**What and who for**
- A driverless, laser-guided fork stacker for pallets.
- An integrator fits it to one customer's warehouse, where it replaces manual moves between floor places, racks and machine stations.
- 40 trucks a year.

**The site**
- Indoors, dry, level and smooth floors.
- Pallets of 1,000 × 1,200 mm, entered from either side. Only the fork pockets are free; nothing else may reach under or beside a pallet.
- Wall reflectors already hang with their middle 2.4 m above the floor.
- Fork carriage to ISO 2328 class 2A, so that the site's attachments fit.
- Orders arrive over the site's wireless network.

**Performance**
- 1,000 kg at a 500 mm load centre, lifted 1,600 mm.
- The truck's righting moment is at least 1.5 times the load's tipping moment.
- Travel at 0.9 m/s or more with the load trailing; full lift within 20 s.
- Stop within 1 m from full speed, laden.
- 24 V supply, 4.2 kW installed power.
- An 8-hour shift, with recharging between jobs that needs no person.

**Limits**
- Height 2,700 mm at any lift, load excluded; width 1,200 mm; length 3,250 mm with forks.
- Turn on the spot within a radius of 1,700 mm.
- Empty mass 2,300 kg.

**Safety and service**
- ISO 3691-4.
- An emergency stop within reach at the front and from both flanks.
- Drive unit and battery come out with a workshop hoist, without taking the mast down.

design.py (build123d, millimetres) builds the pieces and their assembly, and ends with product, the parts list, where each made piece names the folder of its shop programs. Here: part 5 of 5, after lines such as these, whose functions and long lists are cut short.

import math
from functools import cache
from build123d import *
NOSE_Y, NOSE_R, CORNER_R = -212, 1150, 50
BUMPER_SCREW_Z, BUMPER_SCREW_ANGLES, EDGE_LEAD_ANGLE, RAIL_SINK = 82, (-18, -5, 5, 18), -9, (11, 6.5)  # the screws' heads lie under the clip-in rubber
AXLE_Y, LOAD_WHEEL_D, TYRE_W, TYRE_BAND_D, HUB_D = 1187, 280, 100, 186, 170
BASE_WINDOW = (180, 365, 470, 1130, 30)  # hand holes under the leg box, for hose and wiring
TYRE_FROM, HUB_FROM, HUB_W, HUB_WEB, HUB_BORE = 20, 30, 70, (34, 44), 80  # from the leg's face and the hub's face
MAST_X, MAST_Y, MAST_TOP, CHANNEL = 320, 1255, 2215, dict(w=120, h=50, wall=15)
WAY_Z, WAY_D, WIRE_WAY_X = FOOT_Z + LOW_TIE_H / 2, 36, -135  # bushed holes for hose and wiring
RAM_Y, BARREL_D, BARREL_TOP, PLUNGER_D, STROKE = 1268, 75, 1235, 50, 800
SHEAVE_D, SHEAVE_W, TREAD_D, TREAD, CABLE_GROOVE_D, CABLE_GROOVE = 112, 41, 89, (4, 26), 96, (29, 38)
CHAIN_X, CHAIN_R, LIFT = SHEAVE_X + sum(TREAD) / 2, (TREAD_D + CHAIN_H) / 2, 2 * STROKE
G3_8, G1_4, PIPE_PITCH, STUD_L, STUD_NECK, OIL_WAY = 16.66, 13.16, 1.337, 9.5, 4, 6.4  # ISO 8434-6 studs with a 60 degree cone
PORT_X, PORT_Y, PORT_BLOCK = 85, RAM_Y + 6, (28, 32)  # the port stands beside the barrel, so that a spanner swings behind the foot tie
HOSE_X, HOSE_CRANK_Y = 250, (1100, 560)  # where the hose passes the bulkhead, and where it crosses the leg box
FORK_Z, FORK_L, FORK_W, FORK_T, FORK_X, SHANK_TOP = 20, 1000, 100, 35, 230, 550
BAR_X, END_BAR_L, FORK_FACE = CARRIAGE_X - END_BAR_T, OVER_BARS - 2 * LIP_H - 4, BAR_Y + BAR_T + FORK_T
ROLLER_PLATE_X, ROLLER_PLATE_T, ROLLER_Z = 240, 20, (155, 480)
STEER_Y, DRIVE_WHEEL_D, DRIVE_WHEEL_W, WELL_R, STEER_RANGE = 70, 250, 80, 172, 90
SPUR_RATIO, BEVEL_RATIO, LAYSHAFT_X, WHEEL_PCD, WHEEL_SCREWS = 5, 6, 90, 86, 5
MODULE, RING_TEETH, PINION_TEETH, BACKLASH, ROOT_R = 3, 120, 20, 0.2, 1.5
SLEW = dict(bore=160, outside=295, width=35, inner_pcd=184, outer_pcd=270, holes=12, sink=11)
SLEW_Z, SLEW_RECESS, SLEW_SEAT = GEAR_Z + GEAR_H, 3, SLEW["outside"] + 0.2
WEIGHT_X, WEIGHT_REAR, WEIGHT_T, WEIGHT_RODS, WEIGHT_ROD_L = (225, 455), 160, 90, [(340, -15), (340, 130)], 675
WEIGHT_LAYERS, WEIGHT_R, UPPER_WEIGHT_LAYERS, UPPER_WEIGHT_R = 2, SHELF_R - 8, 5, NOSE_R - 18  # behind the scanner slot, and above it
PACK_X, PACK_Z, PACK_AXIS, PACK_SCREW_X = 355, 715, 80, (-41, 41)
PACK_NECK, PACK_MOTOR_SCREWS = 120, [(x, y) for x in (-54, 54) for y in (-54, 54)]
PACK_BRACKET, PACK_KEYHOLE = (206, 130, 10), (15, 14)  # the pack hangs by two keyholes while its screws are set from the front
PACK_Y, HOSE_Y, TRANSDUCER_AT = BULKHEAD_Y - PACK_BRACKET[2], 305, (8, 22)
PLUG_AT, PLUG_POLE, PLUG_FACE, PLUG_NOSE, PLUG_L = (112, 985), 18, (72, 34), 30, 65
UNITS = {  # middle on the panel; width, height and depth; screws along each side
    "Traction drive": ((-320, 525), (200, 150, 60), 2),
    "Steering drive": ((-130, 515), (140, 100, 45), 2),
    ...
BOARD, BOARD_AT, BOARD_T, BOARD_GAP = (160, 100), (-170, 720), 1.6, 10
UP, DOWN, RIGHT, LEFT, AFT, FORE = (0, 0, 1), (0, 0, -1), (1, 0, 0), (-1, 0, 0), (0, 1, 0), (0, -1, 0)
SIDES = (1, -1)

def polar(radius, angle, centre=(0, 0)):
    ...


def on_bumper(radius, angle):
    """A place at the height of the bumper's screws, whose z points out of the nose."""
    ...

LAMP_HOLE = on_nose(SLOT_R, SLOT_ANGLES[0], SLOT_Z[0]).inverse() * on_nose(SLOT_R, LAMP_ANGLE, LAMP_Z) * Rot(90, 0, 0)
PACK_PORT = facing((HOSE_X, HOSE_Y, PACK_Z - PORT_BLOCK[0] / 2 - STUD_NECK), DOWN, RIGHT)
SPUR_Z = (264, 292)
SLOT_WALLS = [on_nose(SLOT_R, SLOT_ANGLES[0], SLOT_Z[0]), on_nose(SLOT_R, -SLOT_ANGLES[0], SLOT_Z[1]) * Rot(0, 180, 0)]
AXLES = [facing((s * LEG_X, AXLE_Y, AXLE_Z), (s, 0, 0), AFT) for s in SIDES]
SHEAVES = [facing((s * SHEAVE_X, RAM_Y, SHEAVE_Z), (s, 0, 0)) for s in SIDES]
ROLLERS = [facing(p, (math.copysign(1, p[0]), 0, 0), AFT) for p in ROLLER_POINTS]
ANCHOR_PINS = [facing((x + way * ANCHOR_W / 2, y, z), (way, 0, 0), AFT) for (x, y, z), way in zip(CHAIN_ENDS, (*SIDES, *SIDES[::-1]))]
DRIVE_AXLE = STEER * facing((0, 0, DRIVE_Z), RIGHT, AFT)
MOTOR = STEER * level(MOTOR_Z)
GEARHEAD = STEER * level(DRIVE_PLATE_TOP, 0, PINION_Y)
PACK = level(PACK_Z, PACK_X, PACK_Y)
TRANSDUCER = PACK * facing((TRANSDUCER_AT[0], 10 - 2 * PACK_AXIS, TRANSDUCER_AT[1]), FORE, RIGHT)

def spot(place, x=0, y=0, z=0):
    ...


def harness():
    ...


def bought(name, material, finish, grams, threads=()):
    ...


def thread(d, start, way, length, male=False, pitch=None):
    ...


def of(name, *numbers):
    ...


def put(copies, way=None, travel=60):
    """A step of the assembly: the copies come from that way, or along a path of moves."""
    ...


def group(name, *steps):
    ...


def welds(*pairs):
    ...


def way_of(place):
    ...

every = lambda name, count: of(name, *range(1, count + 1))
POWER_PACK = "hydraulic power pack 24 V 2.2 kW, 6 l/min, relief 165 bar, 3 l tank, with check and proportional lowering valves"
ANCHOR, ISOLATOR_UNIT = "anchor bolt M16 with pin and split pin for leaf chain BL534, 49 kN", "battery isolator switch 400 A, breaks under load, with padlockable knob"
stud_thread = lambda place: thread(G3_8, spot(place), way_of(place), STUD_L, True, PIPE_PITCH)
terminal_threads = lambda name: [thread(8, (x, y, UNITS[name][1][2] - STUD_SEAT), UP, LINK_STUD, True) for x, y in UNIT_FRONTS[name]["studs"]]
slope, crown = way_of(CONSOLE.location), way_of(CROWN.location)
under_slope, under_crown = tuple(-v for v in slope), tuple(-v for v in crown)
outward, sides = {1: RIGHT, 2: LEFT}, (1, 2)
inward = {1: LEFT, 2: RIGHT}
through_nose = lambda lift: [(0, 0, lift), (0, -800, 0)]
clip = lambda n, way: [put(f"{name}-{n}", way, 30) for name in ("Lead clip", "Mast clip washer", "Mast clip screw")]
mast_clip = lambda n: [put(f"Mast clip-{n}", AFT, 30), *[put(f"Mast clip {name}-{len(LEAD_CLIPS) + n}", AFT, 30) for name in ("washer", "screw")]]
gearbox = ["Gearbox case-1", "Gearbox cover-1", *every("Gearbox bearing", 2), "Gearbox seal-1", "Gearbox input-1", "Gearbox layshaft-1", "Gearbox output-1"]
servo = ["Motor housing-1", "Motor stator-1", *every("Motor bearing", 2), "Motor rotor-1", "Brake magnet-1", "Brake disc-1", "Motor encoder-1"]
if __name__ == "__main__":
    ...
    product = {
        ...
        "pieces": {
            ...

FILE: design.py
            "Battery": bought("lithium iron phosphate traction battery 24 V 270 Ah in a steel case, 400 A for 30 s, with protection circuit, thermistors, a CAN management system and 70 mm2 flying leads", "steel", "dark grey paint", 230000),
            "Battery plug": bought("battery plug 400 A, two poles and four auxiliary contacts, keyed, with handle", "pc", "red plastic", 450),
            "Battery socket": bought("flanged battery socket 400 A, two poles and four auxiliary contacts, keyed", "pc", "red plastic", 350),
            "Isolator body": bought(ISOLATOR_UNIT, "pa6", "black plastic", 380),
            "Isolator knob": bought(ISOLATOR_UNIT, "pa6", "red plastic", 30),
            "Charging plate": bought("charging collector plate 24 V 100 A with blocking diode and pilot contact, ramped, with sunk screw holes", "pa6", "copper", 750),
            "Pack manifold": bought(POWER_PACK, "aluminium", "aluminium", 4300, [
                *[thread(10, (x, 0, 0), FORE, 20) for x in PACK_SCREW_X], *[thread(6, (x, y - PACK_AXIS, 35), DOWN, 14) for x, y in PACK_MOTOR_SCREWS],
                stud_thread(PACK.inverse() * PACK_PORT), thread(G1_4, spot(PACK.inverse() * TRANSDUCER), AFT, 14, pitch=PIPE_PITCH)]),
            "Pressure transducer": bought("two-channel pressure transducer 0 to 250 bar, G1/4, 24 V, 4 to 20 mA", "stainless steel", "stainless steel", 90, [thread(G1_4, (0, 0, -12), UP, 12, True, PIPE_PITCH)]),
            "Pack motor": bought(POWER_PACK, "steel", "black paint", 10500),
            "Pack tank": bought(POWER_PACK, "hdpe", "white plastic", 4500),
            "Fan": bought("fan 80 x 25, 24 V 2 W", "pbt", "black plastic", 85),
            "Traction drive": bought("servo drive 24 V, 80 A rated, 200 A peak, CANopen, with safe torque off and a separate logic supply", "aluminium", "black plastic", 2200),
            "Steering drive": bought("servo drive 24 V, 15 A rated, 40 A peak, CANopen, with safe torque off and a separate logic supply", "aluminium", "black plastic", 600),
            "Converter": bought("isolated DC converter 24 V to 24 V, 200 W, fused", "aluminium", "aluminium", 700),
            "Safety relay": bought("programmable safety controller PL e, 24 V 10 W, with speed monitor, safety-edge and analogue inputs, six 6 A outputs and CANopen", "pa6", "yellow plastic", 900),
            "Minus bar": bought("covered bus bar 400 A with five M8 studs", "copper", "black plastic", 400),
            "Pump contactor": bought("covered DC contactor 200 A, coil 24 V 12 W", "bakelite", "black plastic", 650, terminal_threads("Pump contactor")),
            "Computer": bought("fanless vehicle computer 24 V 25 W with two CAN ports and Ethernet", "aluminium", "aluminium", 1500),
            "Radio": bought("industrial WLAN client, powered over Ethernet, 5 W", "aluminium", "blue paint", 300),
            "Main contactor": bought("covered DC contactor 400 A with mirror contact, coil 24 V 12 W", "bakelite", "black plastic", 1100, terminal_threads("Main contactor")),
            "Main fuse": bought("covered fuse holder with 300 A strip fuse and 10 A control fuse", "bakelite", "black plastic", 300, terminal_threads("Main fuse")),
            "Steering fuse": bought("covered fuse holder with 30 A bolt-down fuse", "pa6", "black plastic", 70),
            "Drive fuses": bought("covered fuse holder with 160 A and 125 A strip fuses", "bakelite", "black plastic", 350, terminal_threads("Drive fuses")),
            "Precharge unit": bought("precharge unit 24 V: relay, 10 ohm 50 W resistor and 5 A fuse", "pa6", "grey plastic", 200),
            "Charge contactor": bought("covered DC contactor 150 A with 125 A fuse, coil 24 V 8 W", "bakelite", "black plastic", 650),
            "Console socket": bought("keyed 25-pole socket on a terminal module, 10 A", "pa6", "grey plastic", 120),
            "Board standoff": bought("hexagon standoff M3 x 10, male and female", "brass", "brass", 2, [thread(3, (0, 0, -6), UP, 6, True), thread(3, (0, 0, BOARD_GAP), DOWN, 6)]),
        },
        "bodies": {
            "frame": ["Base plate-1"],
            "steer": ["Gearbox case-1", "Gearbox cover-1", *every("Gearbox bearing", 2), "Gearbox seal-1", "Ring gear-1", "Slewing inner ring-1", *every("Inner ring screw", 12), "Stop pin-1",
                      "Motor housing-1", "Motor stator-1", *every("Motor bearing", 2), "Brake magnet-1", "Motor encoder-1", *every("Motor screw", 4)],
            "steering pinion": ["Steering shaft-1", "Steering pinion-1", "Key-2", "Pinion washer-1", "Pinion screw-1"],
            "drive wheel": ["Gearbox output-1", "Drive rim-1", "Drive tyre-1", *every("Wheel screw", WHEEL_SCREWS)],
            "layshaft": ["Gearbox layshaft-1"],
            "rotor": ["Motor rotor-1", "Brake disc-1", "Gearbox input-1", "Key-1"],
            **{f"load wheel {n}": [f"Wheel hub-{n}", f"Tyre band-{n}", f"Load tyre-{n}", f"Wheel seal-{n}", f"Hub cap-{n}", f"Grease plug-{n}", *of("Wheel bearing cup", 2 * n - 1, 2 * n), *of("Hub cap screw", *range(4 * n - 3, 4 * n + 1))] for n in sides},
            "ram": ["Cylinder plunger-1", "Crosshead-1", "Pin set screw-1", "Plunger set screw-1", "Sheave pin-1", *every("Sheave bearing inner", 4), *every("Sheave spacer", 4), *every("Circlip", 2),
                    "Sheave keeper-1", *every("Keeper screw", 2)],
            **{f"sheave {n}": [f"Sheave-{n}", *of("Sheave bearing outer", 2 * n - 1, 2 * n)] for n in sides},
            "carriage": ["Upper bar-1", "Lower bar-1", *[c for name in ("End bar", "Roller plate", "Chain lug", "Fork", "Fork pin", "Fork stop", "Tip sensor", "Fork socket", "Fork plug", "Junction screw", "Tensioner screw") for c in every(name, 2)],
                         *every("Roller stub", 4), *every("Roller cap", 4), *[c for name in ("Chain anchor", "Anchor nut", "Anchor lock nut", "Lift chain", "Anchor pin", "Anchor split pin") for c in of(name, 3, 4)],
                         *[c for name in ("Lead clip", "Mast clip washer", "Mast clip screw") for c in of(name, 6, 7, 8)], "Cable tensioner-1", "Sensor tab-1",
                         "Pallet sensor-1", "Sensor nut-5", "Junction box-1", "Wire eye-1"],
            **{f"roller {n}": [f"Roller ring-{n}"] for n in range(1, 5)},
        },
        "joins": [
            # Chassis, post, mast and carriage are MAG fillet welded, leg 0.7 x the thinner plate and 6 at most; the chain lugs have a throat of 6
            # Both flanks of each roller plate are welded to the bars with a leg of 12, along the ledge too
            # The portal's foot and the cheeks' tops have a fillet on one face and a bevel weld on the other; foot tie and lower tie are butt welded through
            # Bevel and butt welds are ground flush, where the mast bears and the rollers pass
            *welds(("Base plate-1", [*every("Leg plate", 2), *every("Cheek", 2), "Portal-1", "Bulkhead-1", *every("Drive web", 2), *every("Side plate", 2), "Lower band-1"]),
                   ("Bulkhead-1", [*every("Leg plate", 2), *every("Drive web", 2), *every("Side plate", 2), "Platform-1", "Deck-1"]),
                   ("Platform-1", [*every("Leg plate", 2), *every("Cheek", 2), "Portal-1", "Rear wall-1"]),
                   ("Portal-1", every("Cheek", 2)), ("Deck-1", ["Hood wall-1"]),
                   ("Lower band-1", ["Slot shelf-1"]), ("Upper band-1", ["Slot shelf-2", *every("Hood tab", 2)]),
                   *[(f"Side plate-{n}", ["Rear wall-1", "Deck-1", "Lower band-1", "Upper band-1", f"Lid rail-{n}"]) for n in sides],
                   *[(f"Slot wall-{n}", every("Slot shelf", 2)) for n in sides],
                   *[(f"Cheek-{n}", [f"Mast seat-{n}"]) for n in sides], *[(f"Leg plate-{n}", [f"Fender-{n}"]) for n in sides],
                   ("Post-1", ["Post foot-1", "Head floor-1"]), ("Head rim-1", ["Head back-1"]), ("Head floor-1", ["Head rim-1", "Head back-1", *every("Head pillar", 4)]),
                   *[(upright, ["Middle tie-1", "Lower tie-1", "Foot tie-1", f"Mast lug-{n}", f"Trunnion-{n}"]) for n, upright in ((1, "Upright-1"), (2, "Switch upright-1"))],
                   ("Foot tie-1", ["Mast foot-1"]), ("Middle tie-1", ["Yoke-1"]),
                   *[(bar, [*every("End bar", 2), *every("Roller plate", 2)]) for bar in ("Upper bar-1", "Lower bar-1")], ("Lower bar-1", [*every("Chain lug", 2), "Sensor tab-1"]),
                   *[(f"Roller plate-{n}", of("Roller stub", 2 * n - 1, 2 * n)) for n in sides]),
            *[[c, "Hood-1", "glue"] for c in (*every("Hood lug", 2), *every("Hood block", 4), "Hood box-1")],
            ["Rating plate-1", "Side plate-1", "glue"],
            *[[f"Battery pad-{n}", f"Battery clamp-{n}", "glue"] for n in range(1, 5)],
            *[[f"{name}-{n}", f"Fork-{n}", "glue"] for name in ("Tip sensor", "Fork socket") for n in sides],  # bedded in silicone
            ["Screen glass-1", "Screen case-1", "glue"],
            ["Drive tyre-1", "Drive rim-1", "glue"],  # cast on to the primed rim
            ["Pack tank-1", "Pack manifold-1", "press"],  # pushed over an O-ring and held by a band clamp
            *[[f"Hood pin-{n}", f"Hood tab-{n}", "press"] for n in sides],
            ["Stop pin-1", "Ring gear-1", "press"], *[[pin, "Drive plate-1", "press"] for pin in of("Stop pin", 2, 3)],
            *[[c, f"Wheel hub-{n}", "press"] for n in sides for c in (f"Tyre band-{n}", f"Wheel seal-{n}", *of("Wheel bearing cup", 2 * n - 1, 2 * n))],
            *[[c, f"Sheave-{n}", "press"] for n in sides for c in of("Sheave bearing outer", 2 * n - 1, 2 * n)],
            *[[f"Circlip-{n}", "Sheave pin-1", "snap"] for n in sides],
            ["Battery plug-1", "Battery socket-1", "press"],  # held by its contact springs and pulled by hand
            *[[f"{bush} bush-{n}", f"{wall}-1", "press"] for bush, n, wall in (("Bumper", 1, "Lower band"), ("Wiring", 1, "Bulkhead"), ("Mast", 1, "Foot tie"), ("Mast", 2, "Foot tie"),
                                                                               ("Hose", 1, "Bulkhead"), *[("Platform", k, "Platform") for k in (1, 2, 3)], ("Post", 1, "Deck"), ("Post", 2, "Head floor"))],
        ],
        "joints": [
            {"name": "steering", "type": "hinge", "on": "frame", "moves": "steer", "at": [0, STEER_Y, SLEW_Z + SLEW["width"] / 2], "axis": UP, "range": [-STEER_RANGE, STEER_RANGE]},
            {"name": "steering motor", "type": "hinge", "on": "frame", "moves": "steering pinion", "at": spot(GEARHEAD), "axis": UP},
            {"name": "drive", "type": "hinge", "on": "steer", "moves": "drive wheel", "at": spot(DRIVE_AXLE), "axis": RIGHT},
            {"name": "layshaft", "type": "hinge", "on": "steer", "moves": "layshaft", "at": [LAYSHAFT_X, STEER_Y, SPUR_Z[0]], "axis": UP},
            {"name": "drive motor", "type": "hinge", "on": "steer", "moves": "rotor", "at": spot(MOTOR), "axis": UP},
            *[{"name": f"load wheel {n}", "type": "hinge", "on": "frame", "moves": f"load wheel {n}", "at": spot(axle, z=TYRE_FROM + TYRE_W / 2), "axis": RIGHT} for n, axle in zip(sides, AXLES)],
            {"name": "ram", "type": "slide", "on": "frame", "moves": "ram", "at": [0, RAM_Y, BARREL_TOP], "axis": UP, "range": [0, STROKE]},
            *[{"name": f"sheave {n}", "type": "hinge", "on": "ram", "moves": f"sheave {n}", "at": spot(sheave, z=SHEAVE_W / 2), "axis": RIGHT} for n, sheave in zip(sides, SHEAVES)],
            {"name": "lift", "type": "slide", "on": "frame", "moves": "carriage", "at": [0, MAST_Y, sum(ROLLER_Z) / 2], "axis": UP, "range": [0, LIFT]},
            *[{"name": f"roller {n}", "type": "hinge", "on": "carriage", "moves": f"roller {n}", "at": spot(roller, z=25), "axis": RIGHT} for n, roller in enumerate(ROLLERS, 1)],
        ],
        "stops": [{"joint": "ram", "at": at, "between": ["Cylinder plunger-1", "Cylinder barrel-1"]} for at in (0, STROKE)],
        "couples": [
            {"follows": "steering motor", "drive": "steering", "ratio": -RING_TEETH / PINION_TEETH, "between": ["Steering pinion-1", "Ring gear-1"]},
            {"follows": "layshaft", "drive": "drive", "ratio": BEVEL_RATIO, "between": ["Gearbox layshaft-1", "Gearbox output-1"], "unit": True},
            {"follows": "drive motor", "drive": "layshaft", "ratio": -SPUR_RATIO, "between": ["Gearbox input-1", "Gearbox layshaft-1"], "unit": True},
            # The two leaf chains lift the carriage twice as far as the ram; each sheave rolls up its chain's fixed leg
            {"follows": "lift", "drive": "ram", "ratio": 2, "cable": True},
            *[{"follows": f"sheave {n}", "drive": "ram", "between": [f"Sheave-{n}", f"Lift chain-{n}"], "friction": True} for n in sides],
            *[{"follows": f"roller {n}", "drive": "lift", "between": [f"Roller ring-{n}", "Upright-1" if n < 3 else "Switch upright-1"], "friction": True} for n in range(1, 5)],
        ],
        "drives": [
            {"joint": "steering", "by": ["Steering gearmotor-1", "Steering shaft-1"], "rated": 210, "peak": 500, "speed": 60},
            {"joint": "drive", "by": ["Motor stator-1", "Motor rotor-1"], "rated": 170, "peak": 420, "speed": 500, "brake": True},
            # The rated load weighs 117 bar and lifts at 129 (125 to 137), with the losses in rollers, chains, seal and hose
            # Rated and peak: the cut-out's 150 bar and the relief valve's 165, less seal and hose; the brake is the pack's check valve
            {"joint": "ram", "by": ["Cylinder barrel-1", "Cylinder plunger-1"], "rated": 28000, "peak": 31000, "speed": 50, "brake": True},
        ],
        "tools": [{"on": "Fork-1", "at": [0, FORK_FACE + 500, FORK_Z + FORK_T], "payload_kg": 1000}],
        "rolls": {"along": [0, 1, 0], "wheels": [["drive", "Drive tyre-1"], *[[f"load wheel {n}", f"Load tyre-{n}"] for n in sides]], "driven_by": "drive"},
        "carries": [{"on": every("Fork", 2), "newtons": 9810}],
        # Supply rails
        #   Battery, 24 V 270 Ah, for 223 A rated and 368 A peak: 400 A plug and socket, isolator on the deck, 300 A main fuse and minus bar in 70 mm2,
        #     with angled lugs on the panel's studs; copper links from the main fuse to the 400 A main contactor, on to the drive fuses, and on to the pump contactor.
        #   Power, 24 V, behind the main contactor: 160 A fuse and traction drive (80 A, 200 A peak), 125 A fuse and pump contactor (120 A for 16 s), both in 25 mm2;
        #     30 A fuse and steering drive (15 A, 40 A peak). The precharge unit fills the drives' capacitors before the contactor closes.
        #   Charge, 100 A in 25 mm2: charging plate, charge contactor with its fuse, main fuse. The battery's management system closes the contactor on the plate's pilot,
        #     and reports charge and temperature on the computer's second CAN port; a flat battery takes a loose charger at its own plug.
        #   Logic, 24 V 8 A, from the converter behind the 10 A control fuse and the key switch: computer, navigation scanner, interface board, safety controller,
        #     and through this the electronics of both drives and the draw-wire encoder, which stay on the bus during a stop.
        # Loads and inputs
        #   Drive motor: three 16 mm2 phases and the encoder lead from the traction drive, in a loop over the steering axis.
        #   Steering gearmotor and its absolute encoder: one hybrid cable from the steering drive.
        #   Pump motor: pump contactor and minus bar. Sounder with the corner lamps, and fan: the board's outputs.
        #   Brake, lowering valve and the pump contactor's coil: the board's outputs, each through an output of the safety controller.
        #   Two steering switches, top switch and start button: the board's inputs. The safety controller passes the low switch and the carriage's sensors on to it.
        #   Hood: key switch, buttons, touch panel and sounder meet in the hood box, whose coiled lead plugs into the console socket and lets the hood stand beside the truck.
        #     Its two 1.5 mm2 cores carry the logic supply to the key switch and back.
        #   Touch panel and radio: the computer's powered ports; navigation scanner: its Ethernet.
        #   CAN bus, with a resistor at each end: board, safety controller, computer, traction drive, steering drive, draw-wire encoder.
        # Safety controller (the piece Safety relay), which tells the computer its state
        #   Three stop buttons (console and both rear corners, each with two channels on an input of its own) and safety edge: safe torque off in both drives, brake on,
        #     valve shut, main and pump contactors open; the main contactor's mirror contact is read back, and only the reset button starts the truck again.
        #   Brake microswitch, on a lead of its own: it must show the brake shut before each start and open once it is fed, or the drives get no torque.
        #   Obstacle scanner: the controller picks its fields by speed and steering angle. The warning field slows the truck; the protective field stops it on the motor,
        #     then with torque off and brake; the contactor stays closed, and the truck goes on by itself 2 s after the field is clear.
        #   Both encoders, read through the drives' safety leads: 0.3 m/s at most forks first, steered beyond 10 degrees, or with the low switch open (ISO 3691-4).
        #   Fork-tip sensors, each by a plug on its fork: an obstacle, a broken lead or a pulled plug stops travel forks first.
        #   Pressure transducer: after 0.5 s over 150 bar (1110 to 1230 kg) only lowering is allowed; the delay lets the pump's starting surge of up to 28 bar pass.
        # Oil: tank, pump, check valve, transducer, DN8 hose, hose-burst valve, cylinder; back by the same hose and the lowering valve.
        "cables": harness(),
        "order": [
            put("Base plate-1"),
            put("Bulkhead-1", UP), put(every("Leg plate", 2), UP), put(every("Drive web", 2), UP),
            put("Portal-1", UP), put(every("Cheek", 2), UP), put("Platform-1", [(0, 0, 900)]), put(every("Mast seat", 2), UP),
            *[put(f"{name}-{n}", outward[n], 120) for name in ("Side plate", "Fender") for n in sides],
            put("Lower band-1", FORE, 200), put("Slot shelf-1", UP, 200), put(every("Slot wall", 2), UP, 200), put("Slot shelf-2", UP, 200), put("Upper band-1", FORE, 200),
            put(every("Hood tab", 2), UP), put("Rear wall-1", UP, 1000), put(every("Lid rail", 2), UP), put("Deck-1", UP), put("Hood wall-1", UP),
            put(every("Hood pin", 2), UP), put("Rating plate-1", RIGHT), *[put(f"Corner lamp-{n}", way_of(p * LAMP_HOLE), 120) for n, p in zip(sides, SLOT_WALLS)],
            put("Bumper carrier-1", FORE), put("Safety edge rail-1", FORE),
            *[put(f"Bumper screw-{n}", way_of(on_bumper(NOSE_R, a)), 30) for n, a in enumerate(BUMPER_SCREW_ANGLES, 1)], put("Safety edge rubber-1", FORE),
            put("Bumper bush-1", [(*polar(30, 90 + EDGE_LEAD_ANGLE), 0), (0, 55, 0), *through_nose(300)]),
            group("obstacle scanner", put("Scanner bracket-1"), put("Obstacle scanner-1", FORE), put(every("Obstacle scanner screw", 2), AFT, 20)),
            put("@obstacle scanner", UP, 300), put(every("Bracket screw", 2), UP, 250),
            put(["Wiring bush-1", "Hose bush-1"], FORE, 40), put(every("Platform bush", 3), UP), put("Post bush-1", DOWN),
            put("Battery socket-1", FORE, 700), put(every("Battery socket screw", 2), FORE, 700),
            put([*every("Rear stop box", 2), *every("Rear stop head", 2)], AFT), put(every("Rear stop screw", 4), AFT, 100), *[step for n in range(9, 13) for step in clip(n, AFT)], *mast_clip(2),
            put("Loop clip-1", DOWN), put("Clip washer-1", DOWN), put("Clip screw-1", DOWN), put("Harness clip-1", RIGHT), put("Clip washer-2", RIGHT), put("Clip screw-2", RIGHT),
            *clip(5, FORE), put("Isolator body-1", DOWN), put(every("Isolator screw", 2), [(0, 0, -80), (0, -700, 0)]), put("Isolator knob-1", UP),
            put("Charging plate-1", DOWN, 20), put(every("Charging plate screw", 2), DOWN, 30),
            *[step for n in sides for step in (
                put(f"Stub axle-{n}", outward[n], 150), put(of("Axle screw", *range(6 * n - 5, 6 * n + 1)), outward[n], 150),
                group(f"wheel {n}", put(f"Wheel hub-{n}"), put([f"Tyre band-{n}", f"Load tyre-{n}"], outward[n], 120),
                      put([f"Wheel bearing cup-{2 * n - 1}", f"Wheel bearing cone-{2 * n - 1}"], inward[n]), put(f"Wheel seal-{n}", inward[n]),
                      put([f"Wheel bearing cup-{2 * n}", f"Wheel bearing cone-{2 * n}"], outward[n])),
                put(f"@wheel {n}", outward[n], 150), put(f"Axle nut-{n}", outward[n]), put(f"Hub cap-{n}", outward[n]), put(of("Hub cap screw", *range(4 * n - 3, 4 * n + 1)), outward[n]),
                put(f"Grease plug-{n}", outward[n]))],
            group("power pack", put(["Pack manifold-1", "Pack motor-1", "Pack tank-1"]), put(every("Pump motor screw", 4), UP, 250), put("Pressure transducer-1", FORE),
                  put("Pack bracket-1", AFT), put(every("Pack screw", 2), AFT, 40)),
            put(of("Pack bracket screw", 1, 2), FORE, 700), put("@power pack", through_nose(PACK_KEYHOLE[1])), put(of("Pack bracket screw", 3, 4), FORE, 700),
            put("Fan-1", FORE, 500), put(every("Fan screw", 4), FORE, 500),
            group("panel", put("Control panel-1"), put([f"{name}-1" for name in UNITS], FORE, 100), put(every("Unit screw", sum(2 * u[2] for u in UNITS.values())), FORE, 100),
                  put(every("Copper link", 3), FORE, 100), put(every("Terminal washer", 9), FORE, 100), put(every("Terminal nut", 9), FORE, 100),
                  put(every("Board standoff", 4), FORE, 100), put("Interface board-1", FORE, 100), put(every("Board screw", 4), FORE, 100)),
            put(every("Panel spacer", 6), FORE, 700), put("@panel", FORE, 700), put(every("Panel screw", 6), FORE, 700),
            group("servo motor", put(servo), put("Key-1", RIGHT)),
            group("drive unit", put(gearbox), put("Ring gear-1", UP, 120), put("Stop pin-1", UP, 100), put(["Slewing inner ring-1", "Slewing outer ring-1"], UP, 100), put(every("Inner ring screw", 12), UP, 120),
                  put("Drive plate-1", UP), put(every("Outer ring screw", 12), UP), put(every("Lifting eye", 2), UP), put(of("Stop pin", 2, 3), UP, 80), put(of("Proximity switch", 1, 2), UP), put(of("Sensor nut", 1, 2), UP),
                  put("@servo motor", UP, 100), put(every("Motor screw", 4), UP, 300), put(["Steering gearmotor-1", "Steering shaft-1"], UP, 400), put(every("Gearmotor screw", 4), UP, 300),
                  put("Key-2", (*polar(1, 180 / PINION_TEETH), 0), 250), put("Steering pinion-1", DOWN, 100), put("Pinion washer-1", DOWN), put("Pinion screw-1", DOWN),
                  put(["Drive rim-1", "Drive tyre-1"], LEFT, 250), put(every("Wheel screw", WHEEL_SCREWS), LEFT, 250)),
            put("@drive unit", through_nose(310)), put(every("Drive plate screw", 8), through_nose(60)),
            *[put(of("Counterweight", 2 * k + 1, 2 * k + 2), through_nose(320)) for k in range(WEIGHT_LAYERS)],
            *[put(of("Upper weight", 2 * k + 1, 2 * k + 2), through_nose(80)) for k in range(UPPER_WEIGHT_LAYERS)],
            put(every("Weight rod", 4), through_nose(WEIGHT_ROD_L)), put(every("Weight washer", 4), through_nose(50)), put(every("Weight nut", 4), through_nose(50)),
            group("carriage", put("Lower bar-1"), put(every("Roller plate", 2), FORE), put("Upper bar-1", AFT), put(every("End bar", 2), AFT), put(every("Chain lug", 2), FORE, 200), put("Sensor tab-1", FORE),
                  *[put(of(name, 2 * n - 1, 2 * n), outward[n], 300) for name in ("Roller stub", "Roller ring", "Roller cap") for n in sides],
                  put("Pallet sensor-1", FORE, 200), put("Sensor nut-5", FORE, 200), put("Junction box-1", FORE), put(every("Junction screw", 2), FORE, 40),
                  *[step for n in (6, 7, 8) for step in clip(n, DOWN)], put("Cable tensioner-1", FORE, 200), put(every("Tensioner screw", 2), LEFT, 20)),
            *[group(f"sheave {n}", put(f"Sheave-{n}"), put([f"Sheave bearing inner-{2 * n - 1}", f"Sheave bearing outer-{2 * n - 1}"], inward[n]), put(f"Sheave spacer-{2 * n}", outward[n]),
                    put([f"Sheave bearing inner-{2 * n}", f"Sheave bearing outer-{2 * n}"], outward[n])) for n in sides],
            group("crosshead", put("Crosshead-1"), put("Sheave pin-1", RIGHT, 200), put("Pin set screw-1", UP, 30),
                  *[put(c, outward[n], 80) for n in sides for c in (f"Sheave spacer-{2 * n - 1}", f"@sheave {n}", f"Circlip-{n}")]),
            *[group(f"anchor {n}", put(f"Chain anchor-{n}"), put(f"Anchor lock nut-{n}", DOWN, 100)) for n in range(1, 5)],
            group("mast", put("Upright-1"), put("Foot tie-1", FORE), put("Lower tie-1", FORE), put("Switch upright-1", LEFT), put("Mast foot-1", DOWN), put("Middle tie-1", FORE), put("Yoke-1", AFT, 150),
                  *[put(f"{name}-{n}", outward[n]) for name in ("Mast lug", "Trunnion") for n in sides],
                  put("Cable clamp-1", AFT, 150), put(every("Cable clamp screw", 2), AFT, 150), *mast_clip(1), *[step for n in range(1, 5) for step in clip(n, LEFT)],
                  put(["Cylinder barrel-1", "Cylinder plunger-1"], [(0, 0, 20), (0, 200, 0)]), put("Barrel set screw-1", AFT), put("U-bolt-1", AFT, 200), put(every("U-bolt nut", 2), FORE, 30),
                  put("@carriage", UP, MAST_TOP), put("Top plate-1", UP), put(every("Top plate screw", 4), UP),
                  *[put(f"@anchor {n}", [(0, 0, 400), (0, 200, 0)]) for n in range(1, 5)], put(of("Anchor nut", 1, 2), DOWN, 120), put(of("Anchor nut", 3, 4), DOWN, 120),
                  put("@crosshead", [(0, 0, 30), (0, 200, 0)]), put("Plunger set screw-1", AFT),
                  put(of("Lift chain", 1, 2), FORE, 60), put(of("Lift chain", 3, 4), AFT, 40),
                  *[step for n, pin in enumerate(ANCHOR_PINS, 1) for step in (put(f"Anchor pin-{n}", way_of(pin), 35), put(f"Anchor split pin-{n}", way_of(pin * Rot(-90, 0, 0)), 15))],
                  put("Sheave keeper-1", AFT), put(every("Keeper screw", 2), AFT),
                  *[put(copies, [(0, 0, 500), (0, 250, 0)]) for copies in ("Wire encoder-1", every("Wire encoder screw", 2))], put("Wire eye-1", FORE, 30),
                  put("Proximity switch-3", FORE), put("Sensor nut-3", FORE), put("Top proximity switch-1", LEFT), put("Sensor nut-4", LEFT)),
            put("@mast", [(0, 0, 30), (0, 250, 0)]), put(every("Foot screw", 4), [(0, 0, 700), (0, 400, 0)]), put(every("Lug screw", 4), UP, 70),
            put(every("Mast bush", 2), [(0, 34, 0), (0, 0, 700), (0, 400, 0)]),
            put("Hose end-1", [(0, -300, 0), (sum(BASE_WINDOW[:2]) / 2 - PORT_X, 0, 0), (0, 0, -120)]), put("Hose end-2", [(0, 0, -12), (0, -90, 0), (0, 0, 120), (0, -700, 0)]),
            {"put": ["Hose-1"], "in_place": "threaded"},

            *[step for n, s in zip(sides, SIDES) for step in (
                group(f"fork {n}", put(f"Fork-{n}"), put(f"Tip sensor-{n}", AFT, 50), put(f"Fork socket-{n}", FORE, 30)),
                put(f"@fork {n}", outward[n], 360), put(f"Fork pin-{n}", UP, 70), put(f"Fork plug-{n}", [(0, -12, 0), (-s * FORK_W, 0, 0), (0, 200, 0)]))],
            put(every("Fork stop", 2), AFT),
            group("post", put("Post foot-1"), put("Post-1", UP), put("Head floor-1", UP), put(every("Head pillar", 4), UP), put("Head rim-1", UP, 80), put("Head back-1", AFT), put("Post bush-2", UP, 80),
                  put(["Navigation scanner body-1", "Navigation scanner cap-1", "Navigation scanner head-1"], UP, 80), put(every("Navigation scanner screw", 4), DOWN, 30),
                  put("Head lid-1", UP, 200), put(every("Head screw", 4), UP, 200)),
            put("@post", UP), put(of("Post screw", 1, 2), [(0, 0, 100), (-600, 0, 0)]), put(of("Post screw", 3, 4), [(0, 0, 100), (600, 0, 0)]),
            put(every("Battery guide", 4), UP, 900), put(of("Guide screw", 1, 2, 3, 4), RIGHT), put(of("Guide screw", 5, 6, 7, 8), LEFT),
            put("Battery-1", UP, 900), put(every("Battery pad", 4), UP, 150), put(every("Battery clamp", 4), UP, 150), put(every("Clamp screw", 4), UP, 150), put("Battery plug-1", [(0, PLUG_NOSE + 15, 0), (0, 0, 120)]),
            put("Battery lid-1", UP), put(every("Lid screw", 4), UP, 30), put("Aerial-1", UP), put("Aerial nut-1", [(0, 0, -40), (0, -700, 0)]),
            group("hood", put("Hood-1"), put(every("Hood lug", 2), DOWN), put(every("Hood block", 4), AFT, 100), put("Hood box-1", under_slope),
                  put(["Screen case-1", "Screen glass-1"], slope, 80), *[put(f"Screen clamp-{n}", outward[n], 30) for n in sides], put(every("Screen screw", 4), under_slope),
                  put(["Key switch body-1", *every("Push button body", 2), "Start button cap-1", "Reset button cap-1", "Stop button body-1", "Stop button head-1"], slope),
                  put(["Key switch nut-1", *every("Push button nut", 2), "Stop button nut-1"], under_slope),
                  put(["Key switch contacts-1", *every("Push button contacts", 2), "Stop button contacts-1"], under_slope),
                  put("Sounder-1", crown), put("Sounder nut-1", under_crown)),
            put("@hood", [(0, 0, 60), (0, -600, 0)]), put(every("Hood screw", 4), AFT, 30),
        ],
        "show": [
            {"move": {"drive": -330}, "seconds": 1.2},
            {"move": {"ram": 100}, "seconds": 0.6},
            {"move": {"drive": 0}, "seconds": 1.2},
            {"move": {"steering": 80, "ram": STROKE}, "seconds": 1.8},
            {"move": {"steering": -45}, "seconds": 0.8},
            {"move": {"steering": 0, "ram": 0}, "seconds": 1.6},
        ],
        "spec": {"grams": 2050000, "size": [1060, 2720, 2430], "volts": 24, "watts": 4200, "run_hours": 8,
                 "flows": [{"of": "hydraulic oil", "bar": 165, "in": [HOSE_X, HOSE_Y, PACK_Z], "out": [PORT_X / 2, PORT_Y, WAY_Z], "bore": 6}]},
    }
